**Product**

A 200 W AC servo motor with a 60 mm flange and built-in position feedback.

**Who needs it**

Builders of small machines need it for feed and indexing axes. The motor must bolt into existing mounts and work with an existing amplifier in a separate cabinet.

**Performance**

- 0.64 N·m continuous and 1.9 N·m peak
- 3,000 rpm rated, 4,500 rpm maximum, with even running at low speed
- Amplifier: three-phase, 200 V class, 1.4 A continuous, 4.3 A peak
- Feedback: 131,072 counts a turn, 5 V serial link, error within 2 arcminutes
- Shaft load: 245 N radial at mid-extension, 98 N axial
- No holding brake

**Must fit**

- Flange 60 mm square; pilot 50 h7, 3 mm high; four M5 bolts on a 70 mm circle, fitted from the motor's side
- Shaft 14 h6, 30 mm long, M4 thread in its end; key 5 × 5 × 20 mm
- Power plug: four 1 mm pins at 3 mm pitch, four M2 screws on 20 × 12 mm
- Feedback plug: nine 0.8 mm pins in two staggered rows, four M2 screws on 13.6 × 9 mm

**Size and mass**

- At most 85 mm behind the mounting face and 1.1 kg
- Within the 60 mm square, except for the connectors on one side, which may stand out 15 mm with their shipping caps on

**Environment and safety**

- Air up to 40 °C; the mounting plate sheds heat at 0.9 K/W
- IP55 with both plugs fitted, except at the shaft opening
- All exposed metal housing parts earthed through the power plug

**Making it**

- 60,000 a year
- The maker builds small electric motors. It can wind coils, but has no equipment to bend or close a core after winding.

## Design

## What the ratings ask

At 3,000 rpm, 0.64 N·m is 201 W. The amplifier fixes the current, so turns, magnet field and core length must make that torque from 1.4 A.

The bearing centres lie 4.5 and 47.8 mm behind the mounting face. A load of 245 N at mid-extension, 19.5 mm ahead of the front bearing, puts 245 × 19.5 / 43.3 = 110 N on the rear bearing and 355 N on the front one. Peak torque puts 1.9 / 0.007 = 271 N on the key.

## Choosing the layout

| Choice | Taken | Alternative and why it loses |
|---|---|---|
| Core | Closed ring, needle-wound | A hinged strip winds more densely, but must be closed after winding. The maker can't do that. |
| Slots and poles | 12 and 8 | With 9 and 6, each pole carries a third more flux. In the main sheets the thinnest yoke grows from 2.2 to 2.9 mm and takes 0.7 mm of a 7.1 mm deep slot. |
| Body | Resin moulded round the stator | An aluminium sleeve conducts better, but is one more piece, and the power socket needs a sealed opening in it. |
| Feedback | Optical disc | A magnetic sensor on the shaft's end is shorter, but its uncorrected error is commonly tenths of a degree, against 2 arcminutes allowed. |

The flange takes the first 9 mm. The core runs from 16.8 to 41.8, the rear bracket from 48.5 to 53, and the encoder cover ends at 76.6 mm. Scallops and flutes at the corners let the M5 bolts in from behind.

## Torque from 1.4 A

Each tooth has 88 turns of 0.4 mm wire. Four coils in series give 352 turns a phase and leave a 1.6 mm lane for the needle.

With 0.9 T assumed in the gap, a phase generates about 49 V at 3,000 rpm (4.44 × 200 Hz × 352 turns × winding factor 0.84 × 0.187 mWb a pole). Torque is 3 × 49 × 1.4 / 314 = 0.655 N·m. A 22 mm core would give 0.58 and fail, so it is 25 mm long. The teeth are 4.2 mm wide and carry about 1.6 T.

At 4,500 rpm the voltage between lines is 49 × 1.73 × 1.5 = 127 V, within the amplifier's 200 V class.

Sixteen magnets stand in two rows on sintered core halves. With 12 slots and 8 poles, cogging repeats every 15 degrees, so the rows are staggered by 7.5. A 0.1 mm glass band brings the rotor to 33.2 mm in a 34 mm bore, a gap of 0.4. At 4,500 rpm each 2.2 g magnet pulls outward with about 7 N, which puts under 10 MPa in the band.

## Holding the shaft

A 14 mm shaft needs a 15 mm bearing bore, so the front bearing is a 6002. It locates the shaft: a collar and snap ring hold its inner ring, a shoulder and a screwed keeper its outer one. Bending stress under it is 245 × 19.5 / 331 mm³ = 14 MPa. Tripled for the notches at the ring's groove and the relief it is 43 MPa, low against C45's fatigue strength of about 250 MPa.

The rear 6000 floats, so the shaft can grow with heat. A wave washer pushes it with 45 N in a 1 mm gap, estimated to fall to about 32 N when bearing tolerances open the gap. Friction at the loaded ring is about 0.15 × 110 = 17 N, so the ring still follows.

## Getting 26 W out of the resin

A phase has about 25 m of wire, 4.5 Ω when hot. The loss is 3 × 1.4² × 4.5 = 26 W. Resin conducts poorly, so the flange carries a ring, 55.5 mm outside and 53.3 inside, that bears on the steel core through heat paste. Its face, inside a chamfered edge, is about 150 mm². The resin stands 0.1 mm clear of the flange, so the tie screws press metal on metal at this end.

## Reading 131,072 positions

The glass disc has 256 lines, each divided into 512 steps. Its hub sits without play on a 1:10 taper. The disc floats by 0.15 mm until a camera centres it within 0.005 mm on the turning shaft; then it is bonded. At the 14.5 mm track that is 1.2 arcminutes. A moulded holder keeps dust off the disc and carries the emitter and the board.

## Wiring, earth and water

A ring-shaped board joins the coils in star and is moulded in with the power socket. The contacts turn rearward close above the core, which is lowered 0.9 mm there to leave 1.5 mm of insulation.

Earth runs from the plug to this board, then by a spring pin to every lamination, by a stud to the bracket, and by the tie screws to the flange. Five wires with a latching plug at each end join the encoder board to its socket.

O-rings seal both body joints, and gaskets seal the cover and the plugs. The encoder socket is welded into the cover.

## Pieces and processes

| Pieces | Material | Process and what it asks |
|---|---|---|
| Front flange, rear bracket | Aluminium A380 | Die-cast with 1.5° walls and 3.5° cores; seats turned |
| Stator body | Bakelite | Moulded round the wound stator; seats bored true to the core |
| Laminations | Electrical steel M400-50A | Stamped, 0.5 mm; closed ring |
| Insulators, encoder holder, cover, sockets | PBT-GF30, V0 grade at the power socket | Injection-moulded with draft |
| Shaft | Steel C45 | Turned, keyway milled, seats ground |
| Rotor core halves | Sintered steel | Pressed along the axis, then bored |
| Keeper; balance rings | Steel S355; brass C260 | Stamped flat |
| Disc hub | Aluminium 6061-T6 | Turned |
| Power contacts; signal pins | Brass C260 | Bent wire; cold-headed; both gilded |
| Gaskets | FKM; NBR at the encoder socket | Compression-moulded |
| Boards | FR4 | Etched |
| Caps; label | TPE; PET | Injection-moulded; die-cut |

Bearings, magnets, code disc, emitter, harness connectors, screws, O-rings, wire and slot film are bought. Both bearings need a polyurea grease for 150 °C, because the rear one is estimated to run near 100 °C.

## Assembly and service

1. Stack, insulate and wind the core. Solder the board and socket, varnish, then mould the body.
2. Fit the front bearing and shaft in the flange. Press on the magnetised, balanced rotor and the rear bearing.
3. Hold the shaft between centres against the magnets' side pull and lower the stator on a slide.
4. Add the bracket, tie screws and earth nut.
5. Fit the holder and hub, bond the disc, align the board and store its angle to the magnets.
6. Plug in the harness and close the cover. Fit the plug gaskets, caps, key and label.

Four screws open the encoder. The stored angle must be set again whenever hub, board or bracket has been loosened.

## Check against the brief

- **Torque:** to be tested. The calculation gives 0.655 N·m, only 2% spare, and 2.0 N·m peak before saturation. Iron and bearing drag of 0.015 N·m would use up the spare. Drag and saturation must be worked out before release; if torque falls short, the core must grow, which adds 0.026 N·m a millimetre.
- **Speed:** to be tested under load. The no-load voltage at 4,500 rpm is 127 V, within the 200 V class.
- **Even running:** to be tested.
- **Counts and serial link:** 256 × 512 gives the 131,072 counts; the interpolation and the link to the amplifier are to be tested.
- **Error within 2 arcminutes:** to be tested; centring uses up to 1.2. The other 0.8 is 1% of a line, and has to be shared out between interpolation, disc and bearings.
- **Shaft loads:** met on strength: 43 of 250 MPa in the shaft, and from a 98 N push about 100 N on each keeper screw, where an M2.5 holds over 1,000. The brief sets no bearing life. With an outward pull and preload, the front bearing sees 0.56 × 355 + 1.7 × 143 = 442 N, which its 5,600 N rating carries for about 11,000 h at 3,000 rpm. That is modest for continuous full load, so the buyer must be asked what hours are needed.
- **Mount, shaft and plugs:** met. Pilot 49.99 × 3 mm (h7: 49.975 to 50), four 5.8 mm holes on 70 mm; shaft 13.995 × 30 mm (h6: 13.989 to 14), M4 thread, 5 × 5 × 20 mm key; four 1 mm pins at 3 mm and nine 0.8 mm pins in two rows, M2 inserts on 20 × 12 and 13.6 × 9 mm. There is no brake, as asked.
- **Size:** met, 76.6 of 85 mm behind the face, within 60 mm square, connectors 11.3 of 15 mm out with caps.
- **Mass:** met by estimate, 0.94 of 1.1 kg; to be weighed.
- **40 °C air:** to be tested. The copper loss warms the plate to 40 + 26 × 0.9 = 63 °C. Estimates are 103 to 124 °C in the winding, whose slot film is good for 155 °C, and about 90 °C at the encoder board, whose connectors are rated to 105 °C.
- **IP55:** to be tested. The shaft has only a 0.35 mm gap and no seal.
- **Earthing:** path provided; resistance to be tested.
- **Maker's limit:** met; the core is never bent or closed.
- **60,000 a year:** to be tested. Dies and moulds form the main shapes, but the cycle times for winding 720,000 coils and centring 60,000 discs are open.

The needle's lane costs copper, which is the price of a closed core. Plain thermoset costs cooling.

design.py (build123d, millimetres) builds the pieces and their assembly, and ends with product, the parts list, where each made piece names the folder of its shop programs. Its other words: bodies: what moves as one, the first standing still; joins: how the copies of a body hold; joints: a tree, each at 0 in the pose drawn; flexible: thin and springy; cables: drawn only; order: each copy with the way it comes from, and how far; show: about six seconds of the product at work; stands: false if it is held, hung or bolted down; mounted: what a wall, door or bench holds; carries: the load of its use; yearly: how many are made in a year; spec: the ratings, loads, sizes and flows of such a product; drives: what moves each axis; tools: tool points with their payload. Part 1 of 2:

FILE: design.py
"""Flanged AC servo motor: 200 W, 60 mm frame, resin-moulded stator, 17-bit optical encoder."""
import functools
import math

from build123d import *


# The motor's own frame: Z runs rearward along the shaft from the mounting face, Y is up.
# Sizes that end in _AT are stations along Z.

# Frame
FRAME = 60
BOLT_CIRCLE, BOLT_HOLE = 70, 5.8  # 60 mm servo flange, four M5 bolts
PILOT_D, PILOT_H, PILOT_ROOT_R = 49.99, 3, 0.4  # 50 h7
FLANGE_T, FLANGE_R, EAR_ROOT_R = 7, 4, 0.5
BODY_AT, BRACKET_AT, COVER_AT, END_AT = 9, 48.5, 53, 76.6
SCALLOP, SCALLOP_R, EDGE_R = 19.6, 5.3, 0.8
TIE_CIRCLE, TIE_ANGLE, TIE_SCREW_L, TIE_SINK = 62, 31.5, 50, 3.8
M2, M25, M3, M4 = 2, 2.5, 3, 4
M25_CLEAR, M3_CLEAR = 2.9, 3.4
M3_FLATS, M3_HEAD_H, M3_NUT_H, TOOTHED_WASHER = 5.5, 2, 2.4, (6, 0.4)  # ISO 4017, ISO 4032, DIN 6797
CAST_DRAFT, CORE_DRAFT, MOULD_DRAFT = 1.5, 3.5, 0.5  # the cast walls, the cored pockets and the moulded walls lean by these
LEAD_IN = 0.3

# Bearings and their seats
FRONT_BEARING, REAR_BEARING = (15, 32, 9), (10, 26, 8)  # 6002 and 6000: bore, outside, width
FRONT_RING_D, REAR_RING_D = 20.4, 15.1
REAR_BEARING_AT, WAVE_GAP = 43.8, 1
WAVE_CLING, WAVE_ID, WAVE_T, WAVES, WAVE_PRESS, WAVE_SPLIT = 0.04, 21.2, 0.4, 3, 0.3, 8
SHAFT_OPENING, OPENING_EDGE = 15.7, 0.9
CLIP_ROOM_D, CLIP_ROOM_H = 26, 1.5
FLANGE_HUB_D, FLANGE_POCKET_H, FLANGE_BOSS_D, POCKET_R, POCKET_FLOOR_R = 39, 6.8, 5.2, 1.5, 0.6
KEEPER_D, KEEPER_ID, KEEPER_T, KEEPER_CIRCLE = 50.2, 28, 1.2, 39
KEEPER_ANGLES, KEEPER_THREAD_H, KEEPER_DRILL_H = (30, 150, 270), 6, 7.5
KEEPER_NOSE, KEEPER_NOSE_D, KEEPER_NOTCH_D = (0, -24.4), 3.8, 4
KEEPER_HEEL_D, KEEPER_DRAW = 44, 0.15  # inside the heel the face lies lower than the narrowest bearing

# The body's two joints
SPIGOT_D, SPIGOT_ID, SPIGOT_H, SPIGOT_PLAY = 56.2, 50.4, 2.7, 0.05
HEAT_RING_D, HEAT_RING_ID, HEAT_RING_PLAY, HEAT_RING_EDGE = 55.5, 53.3, 0.1, 0.2
JOINT_GAP = 0.1  # between flange and resin, so that the tie screws draw the core onto the heat ring
CORNER_CORE_D, BODY_PEG = 3.4, (3.1, 2.7, 2)  # the peg's root, tip and length
FRONT_ORING_D, REAR_ORING_D, ORING_CORD, ORING_DEPTH = 54.5, 53, 1, 0.8
FRONT_GROOVE_AT, FRONT_GROOVE_W, REAR_GROOVE_W = 9.2, 1.3, 1.4

# Shaft and key
SHAFT_D, SHAFT_OUT, SHOULDER_AT, SHOULDER_R = 13.995, 30, -3.4, 0.4  # 14 h6
KEY_W, KEY_L, KEY_BACK, KEYWAY_H = 5, 20, 3, 3  # DIN 6885 A 5 x 5 x 20
KEY_ANGLE, KEY_PRESS = 13, 0.02  # keyway 5 P9
SEAT_OVER = 0.006  # k5 under the bearings
COLLAR_D, CORE_SEAT_D, CORE_PRESS, ABUTMENT_D = 19, 16, 0.03, 13
TAIL_D, TAIL_TAPER, TAPER_AT, TAIL_END_AT = 8, 1 / 10, 55, 61.2
CLIP_GROOVE_D, CLIP_GROOVE_W, CLIP_T = 14.3, 1.1, 1  # DIN 471 15 x 1
RELIEF_W, RELIEF_H = 0.9, 0.2
NOSE_THREAD_H, NOSE_DRILL_H, NOSE_SINK = 15, 17.5, 5.4
TAIL_THREAD_H, TAIL_DRILL_H, TAIL_SINK = 8, 10, 4

# Stator
TEETH, SHEET, SHEETS, END_SHEETS, STACK_AT = 12, 0.5, 50, 4, 16.8
CORE_SKIN, TIE_NOTCH, CORE_CORNER_R = 1.7, 3.1, 0.6  # resin over the core, which fills the square frame
CORE_DIP, CORE_DIP_X = 0.9, (1, -13)  # under the power contacts
BORE_D, TOOTH_W, SHOE_U, YOKE_U, SLOT_MOUTH = 34, 4.2, 18.1, 25.2, 2
SLOT_R, SLOT_BACK_R, SHOE_TIP_R = 0.35, 15, 0.2
FILM, FILM_PROUD, FILM_LIP = 0.15, 0.5, 4  # the slot liner
SKIRT_T, SKIRT_PLAY, SKIRT_L, SKIRT_LIP = 0.85, 0.05, 1.9, 3.4  # the skirts run in under the liners: 2.5 of creepage from wire to steel
CROWN_T, CROWN_R, CHEEK_T, CHEEK_W, CHEEK_H, WALL_H, GATE_FLAT = 0.8, 0.3, 0.85, 7.4, 2.8, 3.9, 0.3
WIRE_D, LAYER_RISE, CORNER_GROWTH, COIL_PLAY, VARNISH = 0.44, 0.38, 0.2, 0.1, 0.04  # 0.4 copper with its enamel
LAYER_TURNS, LAYER_SETBACKS = (15, 14, 15, 14, 14, 10, 6), (0, 1, 0, 1, 0, 1, 2)  # 88 turns, which leave a lane of 1.6 for the winding needle
TERMINAL_U, TERMINAL_V, TERMINAL_D, TERMINAL_L, TERMINAL_WRAPS = 26.55, 1.8, 0.6, 4.2, 3
TERMINAL_BLOCK_U, TERMINAL_BLOCK_W, TERMINAL_BLOCK_H = (25.4, 27.65), 5.8, 2.4
POST_D, POST_CIRCLE, POST_ANGLES, POST_PEG_D, POST_PEG_H, POST_PLAY = 2.4, 53.6, (15, 195, 285), 1.5, 1.6, 0.1
RING_BOARD_D, RING_BOARD_ID, RING_BOARD_T, TERMINAL_HOLE, SOLDER_TAIL = 56.4, 36, 0.8, 1, 0.3
RING_BOARD_TAB = ((1, 31.1), (-12.2, 31.1), (-14.2, 28.4), (-18.1, 28.4))
EARTH_PIN, EARTH_PIN_D, EARTH_PIN_L, EARTH_PIN_HOLE = (-16, 26.3), 2, 32, 2.3
EARTH_STUD_R, EARTH_STUD_ANGLE, EARTH_STUD_L, SPANNER_ROOM = 22.8, 105, 10, 10
GATE_STUB = (0.2, 3.6, 1.2)  # room for what is left of a moulded-in piece's gate: proud, wide, high
FRONT_ROOM_H, LID_D, MANDREL_DRAFT, HUB_D = 2.9, 51.4, 0.5, 32  # the lid is the resin over the coils' front ends
TIE_HOLE_ENDS, TIE_HOLE_WAIST = 3.6, 3.25

# Rotor
POLES, STAGGER, CORE_D, GLUE = 8, 7.5, 27.7, 0.05
RIB_W, RIB_H, CORE_PEG_D, CORE_PEG_H, CORE_PEG_PLAY, CORE_PEG_CIRCLE, CORE_PEG_DRAFT = 0.6, 0.5, 2.4, 0.8, 0.1, 22, 10
MAGNET_T, MAGNET_EDGE, MAGNET_ARC, MAGNET_L, BAND_T = 2.6, 1.3, 42, 12.4, 0.1
BALANCE_D, BALANCE_BORE, BALANCE_T, PUTTY_D, PUTTY_CIRCLE = 32, 16.2, 1.5, 2, 24

# Power socket on its pad
PAD_AT, PAD_X, PAD_TOP, PAD_EDGE_R = 30, -6, 33.3, 0.4
POWER_INSERTS, INSERT_D, INSERT_L = (20, 12), 3, 4
POWER_SHROUD, POWER_SHROUD_H, SHROUD_WALL = (13.4, 6.8), 5.3, 1
POWER_FLOOR, POWER_FLOOR_T, POWER_FOOT, POWER_FOOT_T = 30.5, 2, (14.6, 8), 0.8
CONTACT_D, CONTACT_PITCH, CONTACT_H, CONTACT_DROP, CONTACT_R, CONTACT_TIP = 1, 3, 7.3, 1.1, 1, 0.25
CONTACT_HOLE = 1.2
SEAL_RECESS, SEAL_RECESS_H, SEAL_RECESS_R = (17, 10.4), 1.2, 2
PLUG_SEAL, PLUG_SEAL_T, SEAL_STRETCH = (15.5, 8.9), 1.6, 0.4  # squeezed by 25%, it fills 83% of its recess

# Rear bracket
DECK_H, DECK_INSET, TAIL_HOLE, HUB_H = 1.5, 2.15, 9, 4.4
GUIDE_INSIDE, GUIDE_H, GUIDE_EDGE = 26.4, 2.3, 0.4
BRACKET_POCKET, BRACKET_POCKET_H, BRACKET_BOSS_D = (34.5, 41.5), 2, 7

# Encoder
DISC_D, DISC_BORE, DISC_T, DISC_AT, DISC_FLOAT, TRACK_R = 33, 10, 1, 62.2, 0.15, 14.5
DISC_HUB_D, DISC_HUB_AT, DISC_HUB_L, DISC_HUB_DRAW, DISC_SEAT_D, DISC_SEAT_T = 13, 55.2, 8.5, 0.5, 20, 1.5
HOLDER_ID, HOLDER_WALL, HOLDER_BOSS_D, HOLDER_CIRCLE, HOLDER_ANGLES = 35.2, 1.6, 5.6, 40.6, (0, 125, 235)
PEG_D, PEG_H, PEG_FOOT_D, PEG_FOOT_H, PEG_ANGLES, PEG_PLAY = 2, 1.5, 4, 1.6, (60, 300), 0.2
LED_D, LED_RIM_D, LED_RIM_T, LED_H, LED_AT, LED_WIRE, LED_PITCH, LED_RISER_R = 4.7, 5.4, 0.3, 5.6, 55.9, 0.45, 2.54, 21.4  # TO-46
LED_TUBE_D, LED_TUBE_H, LED_SLOT, LED_HOLE = 7.8, 6, (3.6, 1.2), 0.8
BOARD_AT, BOARD_D, BOARD_T, BOARD_BORE, BOARD_HOLE = 64.7, 47, 1.6, 8, 3  # it floats on its screws, to centre the sensor on the tracks
BOARD_SCREW_L, BOARD_WASHERS = 18, (5.2, 1.1)  # a spring washer on a plain one keeps the board clamped as the holder settles and cools; drawn as one ring
HEADER, HEADER_MOUTH, PLUG, PLUG_OUT, PLUG_GRIP, HARNESS_PITCH = (9.5, 4.05, 4.25), -20.5, (7.5, 5.7, 3), 3.1, 0.03, 1.25  # JST GH
HARNESS_BEND_R, HARNESS_LOOP_R, HARNESS_LOOP_X = 2.4, 5, 10

# Encoder cover and its socket
COVER_WALL = 2
FLUTE_SIDE, FLUTE_FLOOR, FLUTE_R, COVER_CORNER, COVER_END_R = 11.8, 22.2, 4, 20, 0.4
EAR_T, GUARD_FROM, GUARD_TO = 4, 4.3, 7
SHORT_SCREW_L, SEMS_WASHER = 8, (5.9, 0.7)
COVER_LIP, COVER_LIP_DRAFT, COVER_SEAL_W, COVER_SEAL_T, COVER_SEAL_DEPTH = 0.8, 10, 0.8, 1.5, 1.2
SOCKET_X, SOCKET_AT = 8.2, 64.2
WINDOW, WINDOW_Y, WINDOW_R, WINDOW_PLAY, WELD_LAND = (18, 13.8), -1.7, 1, 0.15, (20.4, 16.2)
TONGUE_H, TONGUE_WALL, WELD_DEPTH, WELD_BITE = 1.8, 1.2, 0.7, 0.2
PLATE, PLATE_T, PLATE_R, STEP, STEP_T, STEP_R = (25, 22), 2, 2, (23, 19.4), 0.5, 4.5
SIGNAL_INSERTS, SIGNAL_BOSS_D, SIGNAL_TOP, SIGNAL_WELL = (13.6, 9), 4.7, 7, (9.2, 6.4)
SIGNAL_SEAL, SIGNAL_SEAL_T, SIGNAL_SEAL_R = (21.6, 17.4), 0.8, 3.6
SIGNAL_POCKET, SIGNAL_POCKET_TOP, SIGNAL_POCKET_X = (2, 3.8), 5.4, 6.7
PIN_D, PIN_PITCH, PIN_ROWS, PIN_TOP, PIN_TAIL, PIN_COLLAR, PIN_HOLE = 0.8, 1.7, 2.4, 6.2, 3.4, (1.2, 0.5), 1
SOCKET_BOARD, SOCKET_BOARD_T, SOCKET_HEADER = (17.4, 13.2), 0.8, (-3.2, -3.2)

# Caps (length, width, height, corner radius, crown radius, draft), their drips (diameter, height) and the label
POWER_CAP, SIGNAL_CAP = (18, 11.6, 6.6, 3.2, 2.4, 4), (20.1, 15.5, 5.2, 3.3, 2.2, 1)
POWER_DRIP, SIGNAL_DRIP = (5.6, 1), (9, 1.4)
CAP_GRIP, CAP_HEADROOM = 0.2, 0.2
LABEL_SIDE, LABEL_T, LABEL_R, LABEL_AT, LABEL_Y = 14.4, 0.1, 0.3, 20.6, -1.1

# Sizes that follow
HALF = FRAME / 2
BODY_L, BRACKET_T, COVER_L = BRACKET_AT - BODY_AT, COVER_AT - BRACKET_AT, END_AT - COVER_AT
BODY_FACE, SPIGOT_END = BODY_AT + JOINT_GAP, BODY_AT + SPIGOT_H
STACK_L = SHEETS * SHEET
STACK_MID, STACK_END = STACK_AT + STACK_L / 2, STACK_AT + STACK_L
HALF_PITCH, WALL_D = 180 / TEETH, HEAT_RING_ID - 2 * HEAT_RING_PLAY
COIL_TO = YOKE_U - FILM - COIL_PLAY
COIL_CORE = (TOOTH_W / 2 + FILM, STACK_L / 2 + CROWN_T)
TERMINALS = [(TERMINAL_U, side * TERMINAL_V) for side in (1, -1)]  # a coil's start and end
RING_BOARD_AT = STACK_END + WALL_H
RING_BOARD_TOP = RING_BOARD_AT + RING_BOARD_T
LEADS_END = RING_BOARD_TOP + SOLDER_TAIL
POWER_AT = (PAD_AT + BRACKET_AT) / 2
PLUG_SEAL_SEAT = PAD_TOP - SEAL_RECESS_H - POWER_FLOOR
CONTACT_XS = [(k - 1.5) * CONTACT_PITCH for k in range(4)]  # earth, U, V, W
CONTACT_Y = POWER_FLOOR - CONTACT_DROP
DECK_AT = COVER_AT + DECK_H
WAVE_AT = REAR_BEARING_AT + REAR_BEARING[2]
BRACKET_FLOOR = WAVE_AT + WAVE_GAP - BRACKET_AT
MAGNET_SEAT_R = CORE_D / 2 + GLUE
MAGNET_ROWS = ((STACK_AT, -STAGGER / 2), (STACK_END - MAGNET_L, STAGGER / 2))
TIE_ANGLES = [90 - TIE_ANGLE + 90 * k for k in range(4)]
COVER_ANGLES = [TIE_ANGLE + 90 * k for k in range(4)]
STEP_TOP = PLATE_T + STEP_T
PIN_SPOTS = [((k - 4) * PIN_PITCH / 2, PIN_ROWS / 2 * (-1) ** k) for k in range(9)]
POWER_TOP = PAD_TOP + POWER_SHROUD_H - POWER_FLOOR
FRONT_SEAT_D, REAR_SEAT_D = FRONT_BEARING[0] + SEAT_OVER, REAR_BEARING[0] + SEAT_OVER
COLLAR_END, CORE_SEAT_END = STACK_AT - BALANCE_T, STACK_END + BALANCE_T
HOLDER_H = BOARD_AT - DECK_AT
LED_SPOTS = [(-LED_RISER_R, side * LED_PITCH / 2) for side in (1, -1)]
UP = (Align.CENTER, Align.CENTER, Align.MIN)
DOWN = (Align.CENTER, Align.CENTER, Align.MAX)


def polar(radius, angle):
    return radius * math.cos(math.radians(angle)), radius * math.sin(math.radians(angle))


def on_circle(diameter, angles):
    return [polar(diameter / 2, a) for a in angles]


def lean(depth, draft):
    return depth * math.tan(math.radians(draft))


def at(z):
    return Pos(0, 0, z)


def level(z):
    return Plane.XY.offset(z)


BOLT_SPOTS = on_circle(BOLT_CIRCLE, (45, 135, 225, 315))
TIE_SPOTS, COVER_SPOTS = on_circle(TIE_CIRCLE, TIE_ANGLES), on_circle(TIE_CIRCLE, COVER_ANGLES)
LABEL_CORNERS = [(*polar(LABEL_SIDE / math.sqrt(3), a), LABEL_R) for a in (90, 210, 330)]
KEEPER_SPOTS = on_circle(KEEPER_CIRCLE, KEEPER_ANGLES)
HOLDER_SPOTS, PEG_SPOTS = on_circle(HOLDER_CIRCLE, HOLDER_ANGLES), on_circle(HOLDER_CIRCLE, PEG_ANGLES)
POST_SPOTS, EARTH_STUD = on_circle(POST_CIRCLE, POST_ANGLES), polar(EARTH_STUD_R, EARTH_STUD_ANGLE)

# Places in the motor's frame. A socket's z is up, and its y points to the shaft end.
MOTOR = Plane((0, 0, HALF), x_dir=(0, 1, 0), z_dir=(1, 0, 0)).location
ROTOR = MOTOR * Rot(0, 0, KEY_ANGLE)
TOOTH_PLACES = [Rot(0, 0, 90 + k * 360 / TEETH) * Pos(0, 0, STACK_MID) for k in range(TEETH)]
TERMINAL_SPOTS = [[tuple((place * Pos(u, v)).position)[:2] for u, v in TERMINALS] for place in TOOTH_PLACES]
TERMINAL_PLACES = [Pos(x, y, LEADS_END - TERMINAL_L - STACK_END) for pair in TERMINAL_SPOTS for x, y in pair]
POWER_PLACE = Plane((PAD_X, POWER_FLOOR, POWER_AT), x_dir=(1, 0, 0), z_dir=(0, 1, 0)).location
SIGNAL_PLACE = Plane((SOCKET_X, HALF, SOCKET_AT), x_dir=(1, 0, 0), z_dir=(0, 1, 0)).location
PAD_INSERT_PLACES = [POWER_PLACE * Pos(0, 0, PAD_TOP - POWER_FLOOR) * spot for spot in GridLocations(*POWER_INSERTS, 2, 2).local_locations]
SIGNAL_INSERT_PLACES = [Pos(0, 0, SIGNAL_TOP) * spot for spot in GridLocations(*SIGNAL_INSERTS, 2, 2).local_locations]
COVER_PLACE = at(-COVER_AT)
EARTH_PIN_PLACE = Pos(*EARTH_PIN, LEADS_END - EARTH_PIN_L)
EARTH_STUD_PLACE = Pos(*EARTH_STUD, BRACKET_AT) * Rot(0, 0, EARTH_STUD_ANGLE + 30) * Rot(180, 0, 0)
HEADER_PLACES = [Pos(0, HEADER_MOUTH, BOARD_AT + BOARD_T), Pos(SOCKET_X + SOCKET_HEADER[0], HALF - TONGUE_H - SOCKET_BOARD_T - HEADER[1], SOCKET_AT - SOCKET_HEADER[1])]
PLUG_PLACES = [place * Pos(0, -PLUG_OUT, HEADER[2] / 2) for place in HEADER_PLACES]
CONTACT_PLACES = [POWER_PLACE * Pos(x, 0, 0) for x in CONTACT_XS]
KEY_PLACE = Plane((0, SHAFT_D / 2 - KEYWAY_H, KEY_BACK + KEY_L / 2 - SHAFT_OUT), x_dir=(0, 0, 1), z_dir=(0, 1, 0)).location
LABEL_PLACE = Pos(-HALF, LABEL_Y, BRACKET_AT) * Rot(0, -MOULD_DRAFT, 0) * Plane((0, 0, LABEL_AT - BRACKET_AT), x_dir=(0, 0, 1), z_dir=(-1, 0, 0)).location


# Outlines and features that several pieces share


def rounded(corners):
    """A closed outline through (x, y, radius) corners."""
    with BuildSketch(mode=Mode.PRIVATE) as outline:
        with BuildLine():
            FilletPolyline([c[:2] for c in corners], radius=[c[2] for c in corners], close=True)
        make_face()
    face = outline.sketch.face()
    return face if face.normal_at().Z > 0 else -face


def fourfold(corners):
    """The corners of one quadrant, repeated round the axis."""
    quarters = [corners]
    for _ in range(3):
        quarters.append([(-y, x, r) for x, y, r in quarters[-1]])
    return [corner for quarter in quarters for corner in quarter]


def body_outline():
    """The square with a scallop behind each mounting bolt."""
    return rounded(fourfold([(HALF, SCALLOP, EDGE_R), (SCALLOP, SCALLOP, SCALLOP_R), (SCALLOP, HALF, EDGE_R)]))


def cover_outline(inset=0):
    """The square with two flutes at each corner, or a line that far inside it."""
    half, side, floor = HALF - inset, FLUTE_SIDE - inset, FLUTE_FLOOR - inset
    corner = COVER_CORNER - lean(inset, 22.5)
    eighth = [(half, side, EDGE_R), (floor, side, FLUTE_R + inset), (floor, corner, EDGE_R)]
    return rounded(fourfold(eighth + [(y, x, r) for x, y, r in reversed(eighth)]))


def box_outline(x0, x1, y0, y1, radius):
    return rounded([(x0, y0, radius), (x1, y0, radius), (x1, y1, radius), (x0, y1, radius)])


def drafted(outline, z0, z1, draft):
    """An outline drawn at z0 that narrows by the draft on its way to z1."""
    prism = Solid.extrude(level(z0) * outline.face(), (0, 0, z1 - z0))
    return prism.draft(prism.faces().sort_by(Axis.Z)[1:-1], Plane((0, 0, z0), z_dir=(0, 0, z1 - z0)), draft) if draft else prism


def turned(profile):
    """A solid of revolution through (diameter, z) corners; a third size rounds a corner."""
    section = rounded([(d / 2, z, sum(radius)) for d, z, *radius in profile])
    with BuildPart(mode=Mode.PRIVATE) as solid:
        with BuildSketch(Plane.XZ):
            add(section)
        revolve(axis=Axis.Z)
    return solid.part


def tapped_hole(size, tap_drill, thread, drilled, sink):
    """A blind, countersunk thread that goes down from z = 0."""
    point = lean(tap_drill / 2, 20)
    return turned([(0, 0), (sink, 0), (size, (size - sink) / 2), (size, -thread), (tap_drill, -thread), (tap_drill, -drilled), (0, -drilled - point)])


def ring_pockets(inner, outer, boss_d, spots):
    """The cored pockets between a hub and a rim, parted by screw bosses."""
    with BuildSketch(mode=Mode.PRIVATE) as pockets:
        Circle(outer / 2)
        Circle(inner / 2, mode=Mode.SUBTRACT)
        for x, y in spots:
            with Locations(Rot(0, 0, math.degrees(math.atan2(y, x)))):
                Rectangle(outer, boss_d, align=(Align.MIN, Align.CENTER), mode=Mode.SUBTRACT)
        fillet(pockets.vertices(), POCKET_R)
    return pockets.sketch.faces()


# Housing


def flange_plate(front=0, back=BODY_AT):
    """The flange's cast outside: four ears, and a step with the body's scallops."""
    with BuildPart(mode=Mode.PRIVATE) as plate:
        grown = FRAME - 2 * lean(front, CAST_DRAFT)
        add(drafted(box_outline(-grown / 2, grown / 2, -grown / 2, grown / 2, FLANGE_R - lean(front, CAST_DRAFT)), front, back, CAST_DRAFT))
        wall = SCALLOP - lean(BODY_L, MOULD_DRAFT)
        scallop = drafted(box_outline(wall, FRAME, wall, FRAME, SCALLOP_R), FLANGE_T, SPIGOT_END, -CAST_DRAFT)
        scallop = scallop.fillet(EAR_ROOT_R, scallop.edges().group_by(Axis.Z)[0])
        with PolarLocations(0, 4):
            add(scallop, mode=Mode.SUBTRACT)
    return plate.part


def cored(outline, mouth, floor):
    """A die-cast pocket, with its draft and a round floor edge."""
    pocket = drafted(outline, mouth, floor, CORE_DRAFT)
    return pocket.fillet(POCKET_FLOOR_R, pocket.edges().filter_by_position(Axis.Z, floor - 0.01, floor + 0.01))


def flange_pockets():
    """A ring of pockets round the bearing's hub, and one in each corner; the first of these takes the body's peg."""
    corners = [Pos(x, y) * Face(Wire.make_circle(CORNER_CORE_D / 2)) for x, y in COVER_SPOTS]
    ring = ring_pockets(FLANGE_HUB_D, SPIGOT_ID - 1, FLANGE_BOSS_D, KEEPER_SPOTS)
    return [cored(face, BODY_AT + 0.5, BODY_AT - FLANGE_POCKET_H) for face in (*ring, *corners)]


def spigot_outside():
    """(diameter, z) from the heat ring's face down to the joint face."""
    spigot_d, e = SPIGOT_D - SPIGOT_PLAY, HEAT_RING_EDGE
    return [(HEAT_RING_D - 2 * e, STACK_AT), (HEAT_RING_D, STACK_AT - e), (HEAT_RING_D, SPIGOT_END), (spigot_d, SPIGOT_END - LEAD_IN), (spigot_d, BODY_AT)]


def spigot_inside():
    """(diameter, z) from the heat ring's face down to the keeper's seat."""
    c = LEAD_IN
    return [(HEAT_RING_ID, STACK_AT), (HEAT_RING_ID, SPIGOT_END + c), (HEAT_RING_ID - 2 * c, SPIGOT_END), (SPIGOT_ID + 2 * c, SPIGOT_END), (SPIGOT_ID, SPIGOT_END - c), (SPIGOT_ID, BODY_AT)]


def make_front_flange():
    bearing_d, mouth, root = FRONT_BEARING[1], BODY_AT - KEEPER_DRAW, PILOT_D + 4 * PILOT_ROOT_R
    with BuildPart() as flange:
        add(flange_plate())
        add(turned([(0, 1), (root, 1), (root, 0), (PILOT_D, 0, PILOT_ROOT_R), (PILOT_D, LEAD_IN - PILOT_H), (PILOT_D - 2 * LEAD_IN, -PILOT_H), (0, -PILOT_H)]))
        # the spigot centres the body and goes on as a ring that bears on the core, with heat paste, and leads its heat to the mounting face
        add(turned([*spigot_outside(), *reversed(spigot_inside())]))
        add(at(FRONT_GROOVE_AT) * tube(SPIGOT_D, SPIGOT_D - 2 * ORING_DEPTH, FRONT_GROOVE_W), mode=Mode.SUBTRACT)
        # the shaft's opening; behind it the snap ring's room and the bearing seat
        add(turned([(0, -PILOT_H), (SHAFT_OPENING + 2 * OPENING_EDGE, -PILOT_H), (SHAFT_OPENING, OPENING_EDGE - PILOT_H), (SHAFT_OPENING, -CLIP_ROOM_H), (CLIP_ROOM_D, -CLIP_ROOM_H),
                    (CLIP_ROOM_D, 0), (bearing_d, 0), (bearing_d, mouth - LEAD_IN), (bearing_d + 2 * LEAD_IN, mouth), (KEEPER_HEEL_D - 2 * KEEPER_DRAW, mouth),
                    (KEEPER_HEEL_D, BODY_AT), (0, BODY_AT)]), mode=Mode.SUBTRACT)
        add(flange_pockets(), mode=Mode.SUBTRACT)
        with Locations(BOLT_SPOTS):
            Cylinder(BOLT_HOLE / 2, FLANGE_T, align=UP, mode=Mode.SUBTRACT)
        tie_thread = turned([(0, 0), (TIE_SINK, 0), (M3, (TIE_SINK - M3) / 2), (M3, BODY_AT), (0, BODY_AT)])
        with Locations(TIE_SPOTS):
            add(tie_thread, mode=Mode.SUBTRACT)
        keeper_hole = tapped_hole(M25, 2.05, KEEPER_THREAD_H, KEEPER_DRILL_H, M25 + 2 * LEAD_IN)
        with Locations([(x, y, BODY_AT) for x, y in KEEPER_SPOTS]):
            add(keeper_hole, mode=Mode.SUBTRACT)
        with Locations((*KEEPER_NOSE, BODY_AT)):
            Cylinder(KEEPER_NOTCH_D / 2, STACK_AT - BODY_AT, align=UP, mode=Mode.SUBTRACT)
    return flange.part


def make_bearing_keeper():
    """A ring that the spigot centres and a nose clocks. It bridges from the flange's heel to the front bearing's outer ring and clamps that"""
    with BuildPart() as keeper:
        with BuildSketch():
            Circle(KEEPER_D / 2)
            with Locations(KEEPER_NOSE):
                Circle(KEEPER_NOSE_D / 2)
            Circle(KEEPER_ID / 2, mode=Mode.SUBTRACT)
            with Locations(KEEPER_SPOTS):
                Circle(M25_CLEAR / 2, mode=Mode.SUBTRACT)
        extrude(amount=KEEPER_T)
    return keeper.part


def plain_polygon(points):
    return Face(Wire.make_polygon(points))


def body_block():
    """The body's outside with the socket's pad, in the motor's frame. It narrows toward the flange."""
    far_side, (root, tip, length) = 2 * PAD_X + SCALLOP, BODY_PEG
    peg = Pos(*COVER_SPOTS[0], BODY_FACE) * turned([(0, 0), (root, 0), (tip, -length), (0, -length)])
    with BuildPart(mode=Mode.PRIVATE) as block:
        add(drafted(plain_polygon([(-SCALLOP, HALF - 3), (far_side, HALF - 3), (far_side, PAD_TOP + 1), (-SCALLOP, PAD_TOP + 1)]), BRACKET_AT, PAD_AT, MOULD_DRAFT))
        split(bisect_by=Plane.ZX.offset(PAD_TOP), keep=Keep.BOTTOM)
        fillet(block.faces().sort_by(Axis.Y)[-1].edges().sort_by(Axis.Z)[:3], PAD_EDGE_R)
        add(drafted(body_outline(), BRACKET_AT, BODY_FACE, MOULD_DRAFT))
        add(peg)  # clocks the body on the flange
    return block.part


def tie_hole():
    """A tie screw's passage, formed by a pin from each end."""
    return turned([(0, BODY_AT - 1), (TIE_HOLE_ENDS, BODY_AT - 1), (TIE_HOLE_WAIST, BODY_AT + BODY_L / 2), (TIE_HOLE_ENDS, BRACKET_AT), (0, BRACKET_AT)])


def rear_groove():
    """The O-ring's groove in the body's rear face."""
    inner = REAR_ORING_D - 0.2
    return at(BRACKET_AT - ORING_DEPTH) * tube(inner + 2 * REAR_GROOVE_W, inner, ORING_DEPTH)


def seal_recess():
    """The recess in the pad for the power plug's gasket. Its floor is the body's resin, so the gasket covers the seam round the socket."""
    return POWER_PLACE * Solid.extrude(level(PLUG_SEAL_SEAT) * centred_outline(SEAL_RECESS, SEAL_RECESS_R), (0, 0, SEAL_RECESS_H))


def heat_groove(z):
    """The outer and inner diameter of the groove that bares the core's face for the flange's ring. The front insulator is its inner wall."""
    room = 2 * (HEAT_RING_PLAY + lean(STACK_AT - z, MOULD_DRAFT))
    return HEAT_RING_D + room, HEAT_RING_ID - room


def spigot_seat():
    """(diameter, z) of the seat for the flange's spigot."""
    c, floor = LEAD_IN, BODY_AT + FRONT_ROOM_H
    return [(SPIGOT_D + 2 * c, BODY_FACE), (SPIGOT_D, BODY_FACE + c), (SPIGOT_D, floor - c), (heat_groove(floor)[0], floor)]


def body_bore(stock=0):
    """The rotor's room, with the seats for the flange's spigot and the bracket's hub; stock is what turning takes off."""
    hub, floor, wall_top = HUB_D - 2 * stock, BODY_AT + FRONT_ROOM_H, STACK_AT - WALL_H
    if stock:
        mouth, end = [(heat_groove(BODY_FACE)[0], BODY_FACE)], [(hub + 0.1, REAR_BEARING_AT), (hub, BRACKET_AT)]
    else:
        mouth, end = spigot_seat(), [(hub, REAR_BEARING_AT), (hub, BRACKET_AT)]
    groove = [*((d, STACK_AT) for d in heat_groove(STACK_AT)), (heat_groove(wall_top)[1], wall_top), (LID_D, wall_top), (LID_D - 2 * LEAD_IN, floor)]
    mandrel = [(BORE_D + 2 * lean(REAR_BEARING_AT - z, MANDREL_DRAFT), z) for z in (floor, REAR_BEARING_AT)]
    return turned([(0, BODY_FACE), *mouth, *groove, *mandrel, *end, (0, BRACKET_AT)])


@functools.cache
def wound_stator():
    """All that stands in the body's mould, as one solid in the motor's frame."""
    tooth, outline, board, post = wound_tooth(), lamination_outline(slot_outline()), ring_board_outline(), board_post()
    stub, wide, high = GATE_STUB
    walls = [(HEAT_RING_ID, SKIRT_PLAY, STACK_AT - WALL_H, STACK_AT), (WALL_D, SKIRT_PLAY, STACK_END, RING_BOARD_AT),
             (WALL_D - CHEEK_T, 2 * FILM, STACK_AT - FILM_PROUD, STACK_END + FILM_PROUD)]
    with BuildPart(mode=Mode.PRIVATE) as stator:
        with BuildSketch(level(STACK_AT)):
            add(outline)
        extrude(amount=STACK_L)
        for outside, inset, z0, z1 in walls:
            with BuildSketch(level(z0)):
                Circle(outside / 2)
                add(slot_backs(inset), mode=Mode.SUBTRACT)
            extrude(amount=z1 - z0)
        with Locations(TOOTH_PLACES):
            add(tooth)
        with Locations([(x, y, STACK_END) for x, y in POST_SPOTS]):
            add(post)
        with BuildSketch(level(RING_BOARD_AT)):
            add(board)
        extrude(amount=RING_BOARD_T)
        with Locations(EARTH_PIN_PLACE):
            Cylinder(EARTH_PIN_D / 2, EARTH_PIN_L, align=UP)
        with BuildSketch(Plane(EARTH_STUD_PLACE)):
            RegularPolygon(M3_FLATS / 2, 6, major_radius=False)
        extrude(amount=M3_HEAD_H)
        with Locations(EARTH_STUD_PLACE):
            Cylinder(M3 / 2, EARTH_STUD_L, align=DOWN)
        contact = make_power_contact()
        with Locations(CONTACT_PLACES):
            add(contact)
        socket = make_power_socket()
        with Locations(POWER_PLACE):
            add(socket)
        add(POWER_PLACE * block(0, POWER_FOOT[0] / 2 + stub, wide / 2, 0, POWER_FOOT_T))
        add(block(YOKE_U, TERMINAL_BLOCK_U[1] + stub, wide / 2, STACK_END, STACK_END + high))
    return stator.part


def moulded_body(stock=0):
    """The resin round the wound stator, in the motor's frame."""
    with BuildPart(mode=Mode.PRIVATE) as body:
        add(body_block())
        passage = tie_hole()
        with Locations(TIE_SPOTS):
            add(passage, mode=Mode.SUBTRACT)
        add(rear_groove(), mode=Mode.SUBTRACT)
        add(seal_recess(), mode=Mode.SUBTRACT)
        with Locations(PAD_INSERT_PLACES):
            Cylinder(INSERT_D / 2, INSERT_L, align=DOWN, mode=Mode.SUBTRACT)
        add(body_bore(stock), mode=Mode.SUBTRACT)
        add(wound_stator(), mode=Mode.SUBTRACT)
    return body.part


def make_stator_body():
    resin = moulded_body()
    with BuildPart() as body:
        with Locations((0, 0, -BODY_AT)):
            add(resin)
    return body.part


def guide_walls(stock=0):
    """A wall on each of the deck's four flats. They centre the cover before its lip reaches the gasket."""
    deck, top, inside = BRACKET_T + DECK_H, BRACKET_T + DECK_H + GUIDE_H, GUIDE_INSIDE - stock
    with BuildPart(mode=Mode.PRIVATE) as walls:
        add(drafted(cover_outline(DECK_INSET), BRACKET_T, top, CAST_DRAFT))
        chamfer(walls.edges().group_by(Axis.Z)[-1], GUIDE_EDGE)
        split(bisect_by=level(deck), keep=Keep.TOP)
        add(drafted(plain_polygon([(-inside, -inside), (inside, -inside), (inside, inside), (-inside, inside)]), deck, top, -CORE_DRAFT if stock else 0), mode=Mode.SUBTRACT)
    return walls.part


def bracket_plate(stock=0):
    """The bracket's cast outside: the body's outline, and a deck that the cover's gasket hugs."""
    with BuildPart(mode=Mode.PRIVATE) as plate:
        add(drafted(body_outline(), 0, BRACKET_T, CAST_DRAFT))
        if stock:
            add(drafted(body_outline(), 0, -stock, -CAST_DRAFT))
        add(drafted(cover_outline(DECK_INSET), BRACKET_T, BRACKET_T + DECK_H + stock, CAST_DRAFT))
        add(guide_walls(stock))
    return plate.part


def bracket_pockets():
    """Between the board screws' bosses; the top is left full for the earth stud's seat."""
    return [cored(face, -1, BRACKET_POCKET_H) for face in ring_pockets(*BRACKET_POCKET, BRACKET_BOSS_D, HOLDER_SPOTS).sort_by(Axis.Y)[:-1]]


def make_rear_bracket():
    hub_d, hub_end, seat_d = HUB_D - SPIGOT_PLAY, -HUB_H, REAR_BEARING[1]
    floor, deck = BRACKET_FLOOR, BRACKET_T + DECK_H
    with BuildPart() as bracket:
        add(bracket_plate())
        # hub that centres in the stator body, and the floating bearing's seat
        add(turned([(0, 0), (hub_d, 0), (hub_d, hub_end + LEAD_IN), (hub_d - 2 * LEAD_IN, hub_end), (0, hub_end)]))
        add(turned([(0, hub_end), (seat_d + 2 * LEAD_IN, hub_end), (seat_d, hub_end + LEAD_IN), (seat_d, floor), (TAIL_HOLE, floor), (TAIL_HOLE, deck), (0, deck)]), mode=Mode.SUBTRACT)
        add(bracket_pockets(), mode=Mode.SUBTRACT)
        with Locations((*EARTH_STUD, deck)):
            Cylinder(SPANNER_ROOM / 2, GUIDE_H, align=UP, mode=Mode.SUBTRACT)  # room for the earth nut's socket spanner
        for spots, diameter in (([*TIE_SPOTS, EARTH_STUD], M3_CLEAR), (COVER_SPOTS, M3), (HOLDER_SPOTS, M25), (PEG_SPOTS, PEG_D)):
            with Locations(spots):
                Cylinder(diameter / 2, deck, align=UP, mode=Mode.SUBTRACT)
    return bracket.part


# Stator


def across_slot(u, v, radius):
    """A corner of the tooth on the x axis, mirrored onto the next tooth."""
    return (*tuple(Vector(u, -v).rotate(Axis.Z, 360 / TEETH))[:2], radius)


def shoe_tip(depth=0):
    """The corner of a tooth's shoe, or the point of the slot's mouth that far nearer the axis."""
    u = SHOE_U - depth
    return u, lean(u, HALF_PITCH) - SLOT_MOUTH / 2 / math.cos(math.radians(HALF_PITCH))


def slot_wall(inset, near):
    """The corners of the slot between the tooth on the x axis and the next, or of a line that far inside it; near: its corners at the shoe."""
    yoke = YOKE_U - inset
    side = [*near, (yoke, TOOTH_W / 2 + inset, SLOT_R - inset)]
    return [*side, (yoke, lean(yoke, HALF_PITCH), SLOT_BACK_R - inset), *(across_slot(*corner) for corner in reversed(side))]


def slot_outline():
    """One slot, open to the bore."""
    return rounded(slot_wall(0, [(*shoe_tip(3), SHOE_TIP_R), (*shoe_tip(), SHOE_TIP_R), (SHOE_U, TOOTH_W / 2, SLOT_R)]))


def end_slot_outline():
    """A slot of the end sheets: wider by the insulator's skirt, and without shoes."""
    wider = SKIRT_T + SKIRT_PLAY
    return rounded(slot_wall(-wider, [(SHOE_U - 3, TOOTH_W / 2 - wider, SLOT_R)]))


def slot_lining(outer, inner, lip):
    """The section of a strip that follows the slot's wall between two insets."""
    outside, inside = (slot_wall(inset, [(SHOE_U + inset, lip, 0), (SHOE_U + inset, TOOTH_W / 2 + inset, SLOT_R - inset)]) for inset in (outer, inner))
    return rounded([*outside, *reversed(inside)])


def slot_backs(inset=0):
    """The line that runs round the backs of all twelve slots."""
    corner = (YOKE_U - inset) / math.cos(math.radians(HALF_PITCH))
    return rounded([(*polar(corner, (2 * k + 1) * HALF_PITCH), SLOT_BACK_R - inset) for k in range(TEETH)])


def core_outline():
    """The body's outline less its skin, notched for the tie screws and lowered under the power contacts."""
    half, wall, r, (right, left) = HALF - CORE_SKIN, SCALLOP - CORE_SKIN, CORE_CORNER_R, CORE_DIP_X
    notch_x, notch_y = (size - TIE_NOTCH for size in TIE_SPOTS[0])
    bevel = wall + (2 - math.sqrt(2)) * (SCALLOP_R + CORE_SKIN)  # keeps the yoke whole behind the scallop
    quarter = [(half, wall, r), (bevel, wall, r), (wall, bevel, r), (wall, notch_y, r), (notch_x, notch_y, TIE_NOTCH - 0.6), (notch_x, half, r)]
    dip = [(right + CORE_DIP, half, r), (right, half - CORE_DIP, r), (left, half - CORE_DIP, r), (left - CORE_DIP, half, r)]
    return rounded([*quarter, *dip, *fourfold(quarter)[len(quarter):]])


def lamination_outline(slot):
    with BuildSketch(mode=Mode.PRIVATE) as plan:
        add(core_outline())
        Circle(BORE_D / 2, mode=Mode.SUBTRACT)
        with PolarLocations(0, TEETH):
            add(slot, mode=Mode.SUBTRACT)
    return plan.sketch


def lamination(slot):
    outline = lamination_outline(slot)
    with BuildPart(mode=Mode.PRIVATE) as sheet:
        with BuildSketch():
            add(outline)
            with Locations(EARTH_PIN):
                Circle(EARTH_PIN_D / 2, mode=Mode.SUBTRACT)
        extrude(amount=SHEET)
    return sheet.part


def make_stator_lamination():
    return lamination(slot_outline())


def make_end_lamination():
    return lamination(end_slot_outline())


def block(u0, u1, half_width, z0, z1):
    return Solid.make_box(u1 - u0, 2 * half_width, z1 - z0, Plane((u0, -half_width, z0)))


def make_slot_liner():
    """Folded film that lines the slot beside the tooth on the x axis; z = 0 is the middle of the stack."""
    section = slot_lining(0, FILM, FILM_LIP)
    with BuildPart() as liner:
        with BuildSketch():
            add(section)
        extrude(amount=STACK_L / 2 + FILM_PROUD, both=True)
    return liner.part


def make_tooth_insulator():
    """A ring of saddles on the teeth's ends. A wall and twelve cheeks hold the turns, and a skirt runs into each slot; z = 0 is the steel's face."""
    cheek = drafted(box_outline(SHOE_U - CHEEK_T, SHOE_U, -CHEEK_W / 2, CHEEK_W / 2, CROWN_R), 0, CHEEK_H, MOULD_DRAFT)
    skirt = Solid.extrude(slot_lining(-SKIRT_T, 0, SKIRT_LIP), (0, 0, -SKIRT_L))
    with BuildPart(mode=Mode.PRIVATE) as saddle:
        with BuildSketch(Plane.YZ.offset(SHOE_U - CHEEK_T / 2)):
            Rectangle(TOOTH_W, CROWN_T, align=(Align.CENTER, Align.MIN))
            fillet(vertices().group_by(Axis.Y)[-1], CROWN_R)
        extrude(amount=YOKE_U - SHOE_U + CHEEK_T)
        add(cheek)
    with BuildPart() as insulator:
        Cone(WALL_D / 2, WALL_D / 2 - lean(WALL_H, MOULD_DRAFT), WALL_H, align=UP)
        chamfer(insulator.edges().sort_by(Axis.Z)[-1], HEAT_RING_EDGE)
        split(bisect_by=Plane((WALL_D / 2 - GATE_FLAT, 0, 0), z_dir=(1, 0, lean(1, MOULD_DRAFT))), keep=Keep.BOTTOM)
        add(drafted(slot_backs(), 0, WALL_H, -MOULD_DRAFT), mode=Mode.SUBTRACT)
        with PolarLocations(0, TEETH):
            add(saddle.part)
            add(skirt)
    return insulator.part


def board_post():
    """The connection board lies on it. Its peg leads the terminal pins into their holes."""
    top, c = WALL_H + POST_PEG_H, LEAD_IN
    return turned([(0, 0), (POST_D, 0), (POST_D - 2 * lean(WALL_H, MOULD_DRAFT), WALL_H), (POST_PEG_D, WALL_H), (POST_PEG_D, top - c), (POST_PEG_D - 2 * c, top), (0, top)])


def terminal_ring():
    """The rear ring of saddles, with a block for two terminal pins behind each tooth and three posts for the board."""
    half, post = TERMINAL_BLOCK_W / 2, board_post()
    notch = block(YOKE_U, WALL_D, half - CROWN_R, TERMINAL_BLOCK_H, WALL_H) + block(YOKE_U, TERMINAL_BLOCK_U[0], half - CROWN_R, CROWN_T, WALL_H)
    seat = drafted(box_outline(*TERMINAL_BLOCK_U, -half, half, CROWN_R), 0, TERMINAL_BLOCK_H, MOULD_DRAFT)
    with BuildPart(mode=Mode.PRIVATE) as ring:
        add(make_tooth_insulator())
        with PolarLocations(0, TEETH):
            add(notch, mode=Mode.SUBTRACT)
            add(seat)
        with Locations(POST_SPOTS):
            add(post)
    return ring.part


def make_terminal_insulator():
    """Moulded round its pins."""
    ring, pin = terminal_ring(), make_terminal_pin()
    with BuildPart() as insulator:
        add(ring)
        with Locations(TERMINAL_PLACES):
            add(pin, mode=Mode.SUBTRACT)
    return insulator.part


def layer_line(layer):
    """The wire's centre line in one layer: half its width, half its length, and its corner radius."""
    return COIL_CORE[0] + WIRE_D / 2 + layer * LAYER_RISE, COIL_CORE[1] + WIRE_D / 2 + layer * LAYER_RISE, CROWN_R + WIRE_D / 2 + layer * CORNER_GROWTH


def layer_span(layer):
    """From where to where one layer lies along the tooth. Each nests in the one below."""
    outer = COIL_TO - LAYER_SETBACKS[layer] * WIRE_D / 2
    return outer - LAYER_TURNS[layer] * WIRE_D, outer


def coil_block(room=False):
    """The winding's outside, a step for each of its upper layers; its room has a coat of varnish and reaches on to the cheek and the wall."""
    lowest = len(LAYER_TURNS) - 4
    with BuildPart(mode=Mode.PRIVATE) as winding:
        for layer in range(lowest, len(LAYER_TURNS)):
            v, z, r = (size + WIRE_D / 2 + (VARNISH if room else 0) for size in layer_line(layer))
            inner, outer = layer_span(0 if layer == lowest else layer)
            if room:
                inner, outer = SHOE_U if layer == lowest else inner, YOKE_U
            with BuildSketch(Plane.YZ.offset(inner)):
                RectangleRounded(2 * v, 2 * z, r)
            extrude(amount=outer - inner)
    return winding.part


def make_coil():
    """The turns of enamelled wire round the tooth on the x axis, each end wrapped round its terminal pin; drawn as one block"""
    seat = STACK_L / 2 + TERMINAL_BLOCK_H
    wrap = tube(TERMINAL_D + 2 * WIRE_D, TERMINAL_D, TERMINAL_WRAPS * WIRE_D)
    with BuildPart() as coil:
        add(coil_block())
        with BuildSketch(Plane.YZ):
            RectangleRounded(2 * COIL_CORE[0], 2 * COIL_CORE[1], CROWN_R)
        extrude(amount=YOKE_U, mode=Mode.SUBTRACT)
        with Locations([(u, v, seat) for u, v in TERMINALS]):
            add(wrap)
        with BuildSketch(Plane.YZ.offset(COIL_TO - 2 * WIRE_D)):
            with Locations([(v, seat + 0.6 * WIRE_D) for _, v in TERMINALS]):
                Circle(WIRE_D / 2)
        extrude(amount=TERMINAL_U - TERMINAL_D / 2 - COIL_TO + 1.5 * WIRE_D)
    return coil.part


def wound_tooth():
    """The room of one coil with its cheeks, liners and terminals. The wound stator is dipped in varnish, which fills the gaps that are too narrow for the resin; it isn't drawn"""
    end, board = STACK_L / 2, RING_BOARD_AT - STACK_MID
    with BuildPart(mode=Mode.PRIVATE) as room:
        add(coil_block(room=True))
        tip = [shoe_tip(SLOT_R), shoe_tip()]
        extrude(plain_polygon([*tip, *((u, -v) for u, v in reversed(tip))]), end, both=True)
        add(block(SHOE_U, SHOE_U + 2 * FILM, FILM_LIP, -end - FILM_PROUD, end + FILM_PROUD))
        add(block(SHOE_U - CHEEK_T, SHOE_U, CHEEK_W / 2, -end - CHEEK_H, end + CHEEK_H))
        add(block(SHOE_U, YOKE_U, FILM_LIP, 0, board))
        add(block(COIL_TO, TERMINAL_BLOCK_U[1], TERMINAL_BLOCK_W / 2, end, board))
        with Locations([(u, v, board) for u, v in TERMINALS]):
            Cylinder(TERMINAL_D / 2, RING_BOARD_T + SOLDER_TAIL, align=UP)
        for z0, z1 in ((-end - CHEEK_H, -end), (end, REAR_BEARING_AT - STACK_MID)):
            add(block(SHOE_U - 2 * CHEEK_T, SHOE_U - CHEEK_T, CHEEK_W / 2, z0, z1))
    return room.part


def ring_board_outline():
    """A ring with a tab for the contacts and the earth pin, and three slots for the posts' pegs."""
    (right, _), *_, (left, _) = RING_BOARD_TAB
    tab = rounded([(right, RING_BOARD_ID / 2, 0), *((x, y, 1) for x, y in RING_BOARD_TAB), (left, RING_BOARD_ID / 2, 0)])
    with BuildSketch(mode=Mode.PRIVATE) as plan:
        Circle(RING_BOARD_D / 2)
        add(tab)
        fillet(plan.vertices().filter_by(lambda v: v.Y > RING_BOARD_ID / 2 and abs(Vector(v).length - RING_BOARD_D / 2) < 0.01), 1)
        Circle(RING_BOARD_ID / 2, mode=Mode.SUBTRACT)
        for angle in POST_ANGLES:
            SlotCenterPoint(polar(RING_BOARD_D / 2, angle), polar(POST_CIRCLE / 2 - POST_PLAY, angle), POST_PEG_D + POST_PLAY, mode=Mode.SUBTRACT)
    return plan.sketch

def make_connection_board():
    """Joins the twelve coils in star and brings the phases and earth to the power socket."""
    holes = [([spot for pair in TERMINAL_SPOTS for spot in pair], TERMINAL_HOLE), ([(PAD_X + x, CONTACT_Y) for x in CONTACT_XS], CONTACT_HOLE), ([EARTH_PIN], EARTH_PIN_HOLE)]
    with BuildPart() as board:
        with BuildSketch():
            add(ring_board_outline())
            for spots, diameter in holes:
                with Locations(spots):
                    Circle(diameter / 2, mode=Mode.SUBTRACT)
        extrude(amount=RING_BOARD_T)
    return board.part


# Power socket


def centred_outline(size, radius):
    return box_outline(-size[0] / 2, size[0] / 2, -size[1] / 2, size[1] / 2, radius)


def power_well():
    """The plug's room in the shroud; a key on one wall lets it in one way only."""
    length, width = (size - 2 * SHROUD_WALL for size in POWER_SHROUD)
    key, r = CONTACT_PITCH, 0.2
    outline = rounded([(-length / 2, -width / 2, r), (length / 2, -width / 2, r), (length / 2, width / 2, r), (key + 0.5, width / 2, r), (key + 0.5, width / 2 - 0.6, r),
                       (key - 0.5, width / 2 - 0.6, r), (key - 0.5, width / 2, r), (-length / 2, width / 2, r)])
    return drafted(outline, POWER_TOP, POWER_FLOOR_T, 1)


def make_power_socket():
    """A shroud whose foot is buried in the body's resin."""
    with BuildPart() as socket:
        with BuildSketch():
            RectangleRounded(*POWER_FOOT, SHROUD_WALL)
        extrude(amount=POWER_FOOT_T)
        add(drafted(centred_outline(POWER_SHROUD, 0.6), POWER_FOOT_T, POWER_TOP, MOULD_DRAFT))
        add(power_well(), mode=Mode.SUBTRACT)
        with Locations([(x, 0) for x in CONTACT_XS]):
            Cylinder(CONTACT_D / 2, POWER_FLOOR_T, align=UP, mode=Mode.SUBTRACT)
    return socket.part


def make_power_contact():
    """A pin that stands in the socket and turns rearward into the connection board"""
    with BuildPart() as contact:
        with BuildLine() as path:
            FilletPolyline((0, 0, CONTACT_H), (0, 0, -CONTACT_DROP), (0, POWER_AT - LEADS_END, -CONTACT_DROP), radius=CONTACT_R)
        with BuildSketch(level(CONTACT_H)):
            Circle(CONTACT_D / 2)
        sweep(path=path.line)
        chamfer(contact.edges().sort_by(Axis.Z)[-1], CONTACT_TIP)
    return contact.part


def flat_seal(outside, inside, thickness):
    with BuildPart(mode=Mode.PRIVATE) as seal:
        with BuildSketch():
            add(outside)
            add(inside, mode=Mode.SUBTRACT)
        extrude(amount=thickness)
    return seal.part


def make_power_gasket():
    return flat_seal(centred_outline(PLUG_SEAL, SEAL_RECESS_R), centred_outline([size - SEAL_STRETCH for size in POWER_SHROUD], 0.6), PLUG_SEAL_T)


# Rotor


def taper_d(z):
    """The diameter of the tail's taper, which centres the disc's hub without play."""
    return TAIL_D - TAIL_TAPER * (z - TAPER_AT)


def shaft_profile():
    """(diameter, z) from the nose to the tail."""
    c, seat, relief = LEAD_IN, CORE_SEAT_D + CORE_PRESS, 2 * RELIEF_H
    return [(SHAFT_D - 2 * c, -SHAFT_OUT), (SHAFT_D, c - SHAFT_OUT), (SHAFT_D, SHOULDER_AT, SHOULDER_R), (FRONT_SEAT_D - 0.2, SHOULDER_AT), (FRONT_SEAT_D, SHOULDER_AT + c),
            (FRONT_SEAT_D, -CLIP_GROOVE_W), (CLIP_GROOVE_D, -CLIP_GROOVE_W), (CLIP_GROOVE_D, 0), (FRONT_SEAT_D, 0),
            (FRONT_SEAT_D, BODY_AT - RELIEF_W), (FRONT_BEARING[0] - relief, BODY_AT - RELIEF_W), (FRONT_BEARING[0] - relief, BODY_AT),
            (COLLAR_D, BODY_AT), (COLLAR_D, COLLAR_END), (CORE_SEAT_D - relief, COLLAR_END), (CORE_SEAT_D - relief, COLLAR_END + RELIEF_W), (seat, COLLAR_END + RELIEF_W),
            (seat, CORE_SEAT_END - c), (seat - 2 * c, CORE_SEAT_END), (ABUTMENT_D, CORE_SEAT_END), (ABUTMENT_D, REAR_BEARING_AT),
            (REAR_BEARING[0] - relief, REAR_BEARING_AT), (REAR_BEARING[0] - relief, REAR_BEARING_AT + RELIEF_W), (REAR_SEAT_D, REAR_BEARING_AT + RELIEF_W),
            (REAR_SEAT_D, WAVE_AT), (REAR_SEAT_D - 2 * c, WAVE_AT + c), (TAIL_D, WAVE_AT + c), (TAIL_D, TAPER_AT),
            (taper_d(TAIL_END_AT - c), TAIL_END_AT - c), (taper_d(TAIL_END_AT) - 2 * c, TAIL_END_AT)]


def make_shaft():
    with BuildPart() as shaft:
        add(turned([(0, -SHAFT_OUT), *shaft_profile(), (0, TAIL_END_AT)]))
        add(Pos(0, 0, -SHAFT_OUT) * Rot(180, 0, 0) * tapped_hole(M4, 3.3, NOSE_THREAD_H, NOSE_DRILL_H, NOSE_SINK), mode=Mode.SUBTRACT)
        add(Pos(0, 0, TAIL_END_AT) * tapped_hole(M3, 2.5, TAIL_THREAD_H, TAIL_DRILL_H, TAIL_SINK), mode=Mode.SUBTRACT)
        with BuildSketch(Plane(KEY_PLACE)):
            SlotOverall(KEY_L, KEY_W - KEY_PRESS)
        extrude(amount=KEY_W, mode=Mode.SUBTRACT)
    return shaft.part


def bush(outside, bore, length, edge=LEAD_IN):
    return turned([(bore + 2 * edge, 0), (outside - 2 * edge, 0), (outside, edge), (outside, length - edge), (outside - 2 * edge, length), (bore + 2 * edge, length), (bore, length - edge), (bore, edge)])


def rotor_outline():
    """The magnets' seat, with a rib between each two."""
    with BuildSketch(mode=Mode.PRIVATE) as plan:
        Circle(CORE_D / 2)
        with PolarLocations(CORE_D / 2, POLES, start_angle=180 / POLES):
            RectangleRounded(2 * RIB_H, RIB_W, RIB_W / 4)
    return plan.sketch


def make_rotor_core():
    """Half of the magnets' back iron. Its ribs space one row of magnets, and two halves, pegged face to face, stagger the rows"""
    length, outline, c = STACK_L / 2, rotor_outline(), LEAD_IN
    cone = lambda d, h: turned([(0, 0), (d, 0), (d - 2 * lean(abs(h), CORE_PEG_DRAFT), h), (0, h)])
    peg, dimple = cone(CORE_PEG_D, CORE_PEG_H), cone(CORE_PEG_D + CORE_PEG_PLAY, -CORE_PEG_H - CORE_PEG_PLAY)
    with BuildPart() as core:
        with BuildSketch():
            add(outline)
        extrude(amount=length)
        add(turned([(0, 0), (CORE_SEAT_D + 2 * c, 0), (CORE_SEAT_D, c), (CORE_SEAT_D, length - c), (CORE_SEAT_D + 2 * c, length), (0, length)]), mode=Mode.SUBTRACT)
        with Locations(level(length)):
            with PolarLocations(CORE_PEG_CIRCLE / 2, 2, start_angle=STAGGER / 2 + 45):
                add(peg)
            with PolarLocations(CORE_PEG_CIRCLE / 2, 2, start_angle=STAGGER / 2 - 45):
                add(dimple, mode=Mode.SUBTRACT)
    return core.part


def make_balance_ring():
    """Its holes take the balancing putty"""
    with BuildPart() as ring:
        with BuildSketch():
            Circle(BALANCE_D / 2)
            Circle(BALANCE_BORE / 2, mode=Mode.SUBTRACT)
            with PolarLocations(PUTTY_CIRCLE / 2, POLES):
                Circle(PUTTY_D / 2, mode=Mode.SUBTRACT)
        extrude(amount=BALANCE_T)
    return ring.part


# Encoder


def disc_hub_profile():
    seat, c = DISC_AT - DISC_HUB_AT, LEAD_IN
    spigot = DISC_BORE - 2 * DISC_FLOAT
    return [(DISC_HUB_D - 2 * c, 0), (DISC_HUB_D, c), (DISC_HUB_D, seat - DISC_SEAT_T), (DISC_SEAT_D, seat - DISC_SEAT_T), (DISC_SEAT_D, seat), (spigot, seat), (spigot, DISC_HUB_L - c), (spigot - 2 * c, DISC_HUB_L)]


def disc_hub_bore():
    """(diameter, z) of the taper, from its mouth to a floor that stays clear of the shaft's end."""
    c, floor = LEAD_IN, TAIL_END_AT + DISC_HUB_DRAW - DISC_HUB_AT
    return [(taper_d(DISC_HUB_AT + c) + 2 * c, 0), *((taper_d(DISC_HUB_AT + z), z) for z in (c, floor))]


def make_disc_hub():
    """Its screw draws it onto the tail's taper. The disc floats on the spigot until it is centred and bonded."""
    bore = disc_hub_bore()
    with BuildPart() as hub:
        add(turned([*disc_hub_profile(), (M3_CLEAR, DISC_HUB_L), (M3_CLEAR, bore[-1][1]), *reversed(bore)]))
    return hub.part
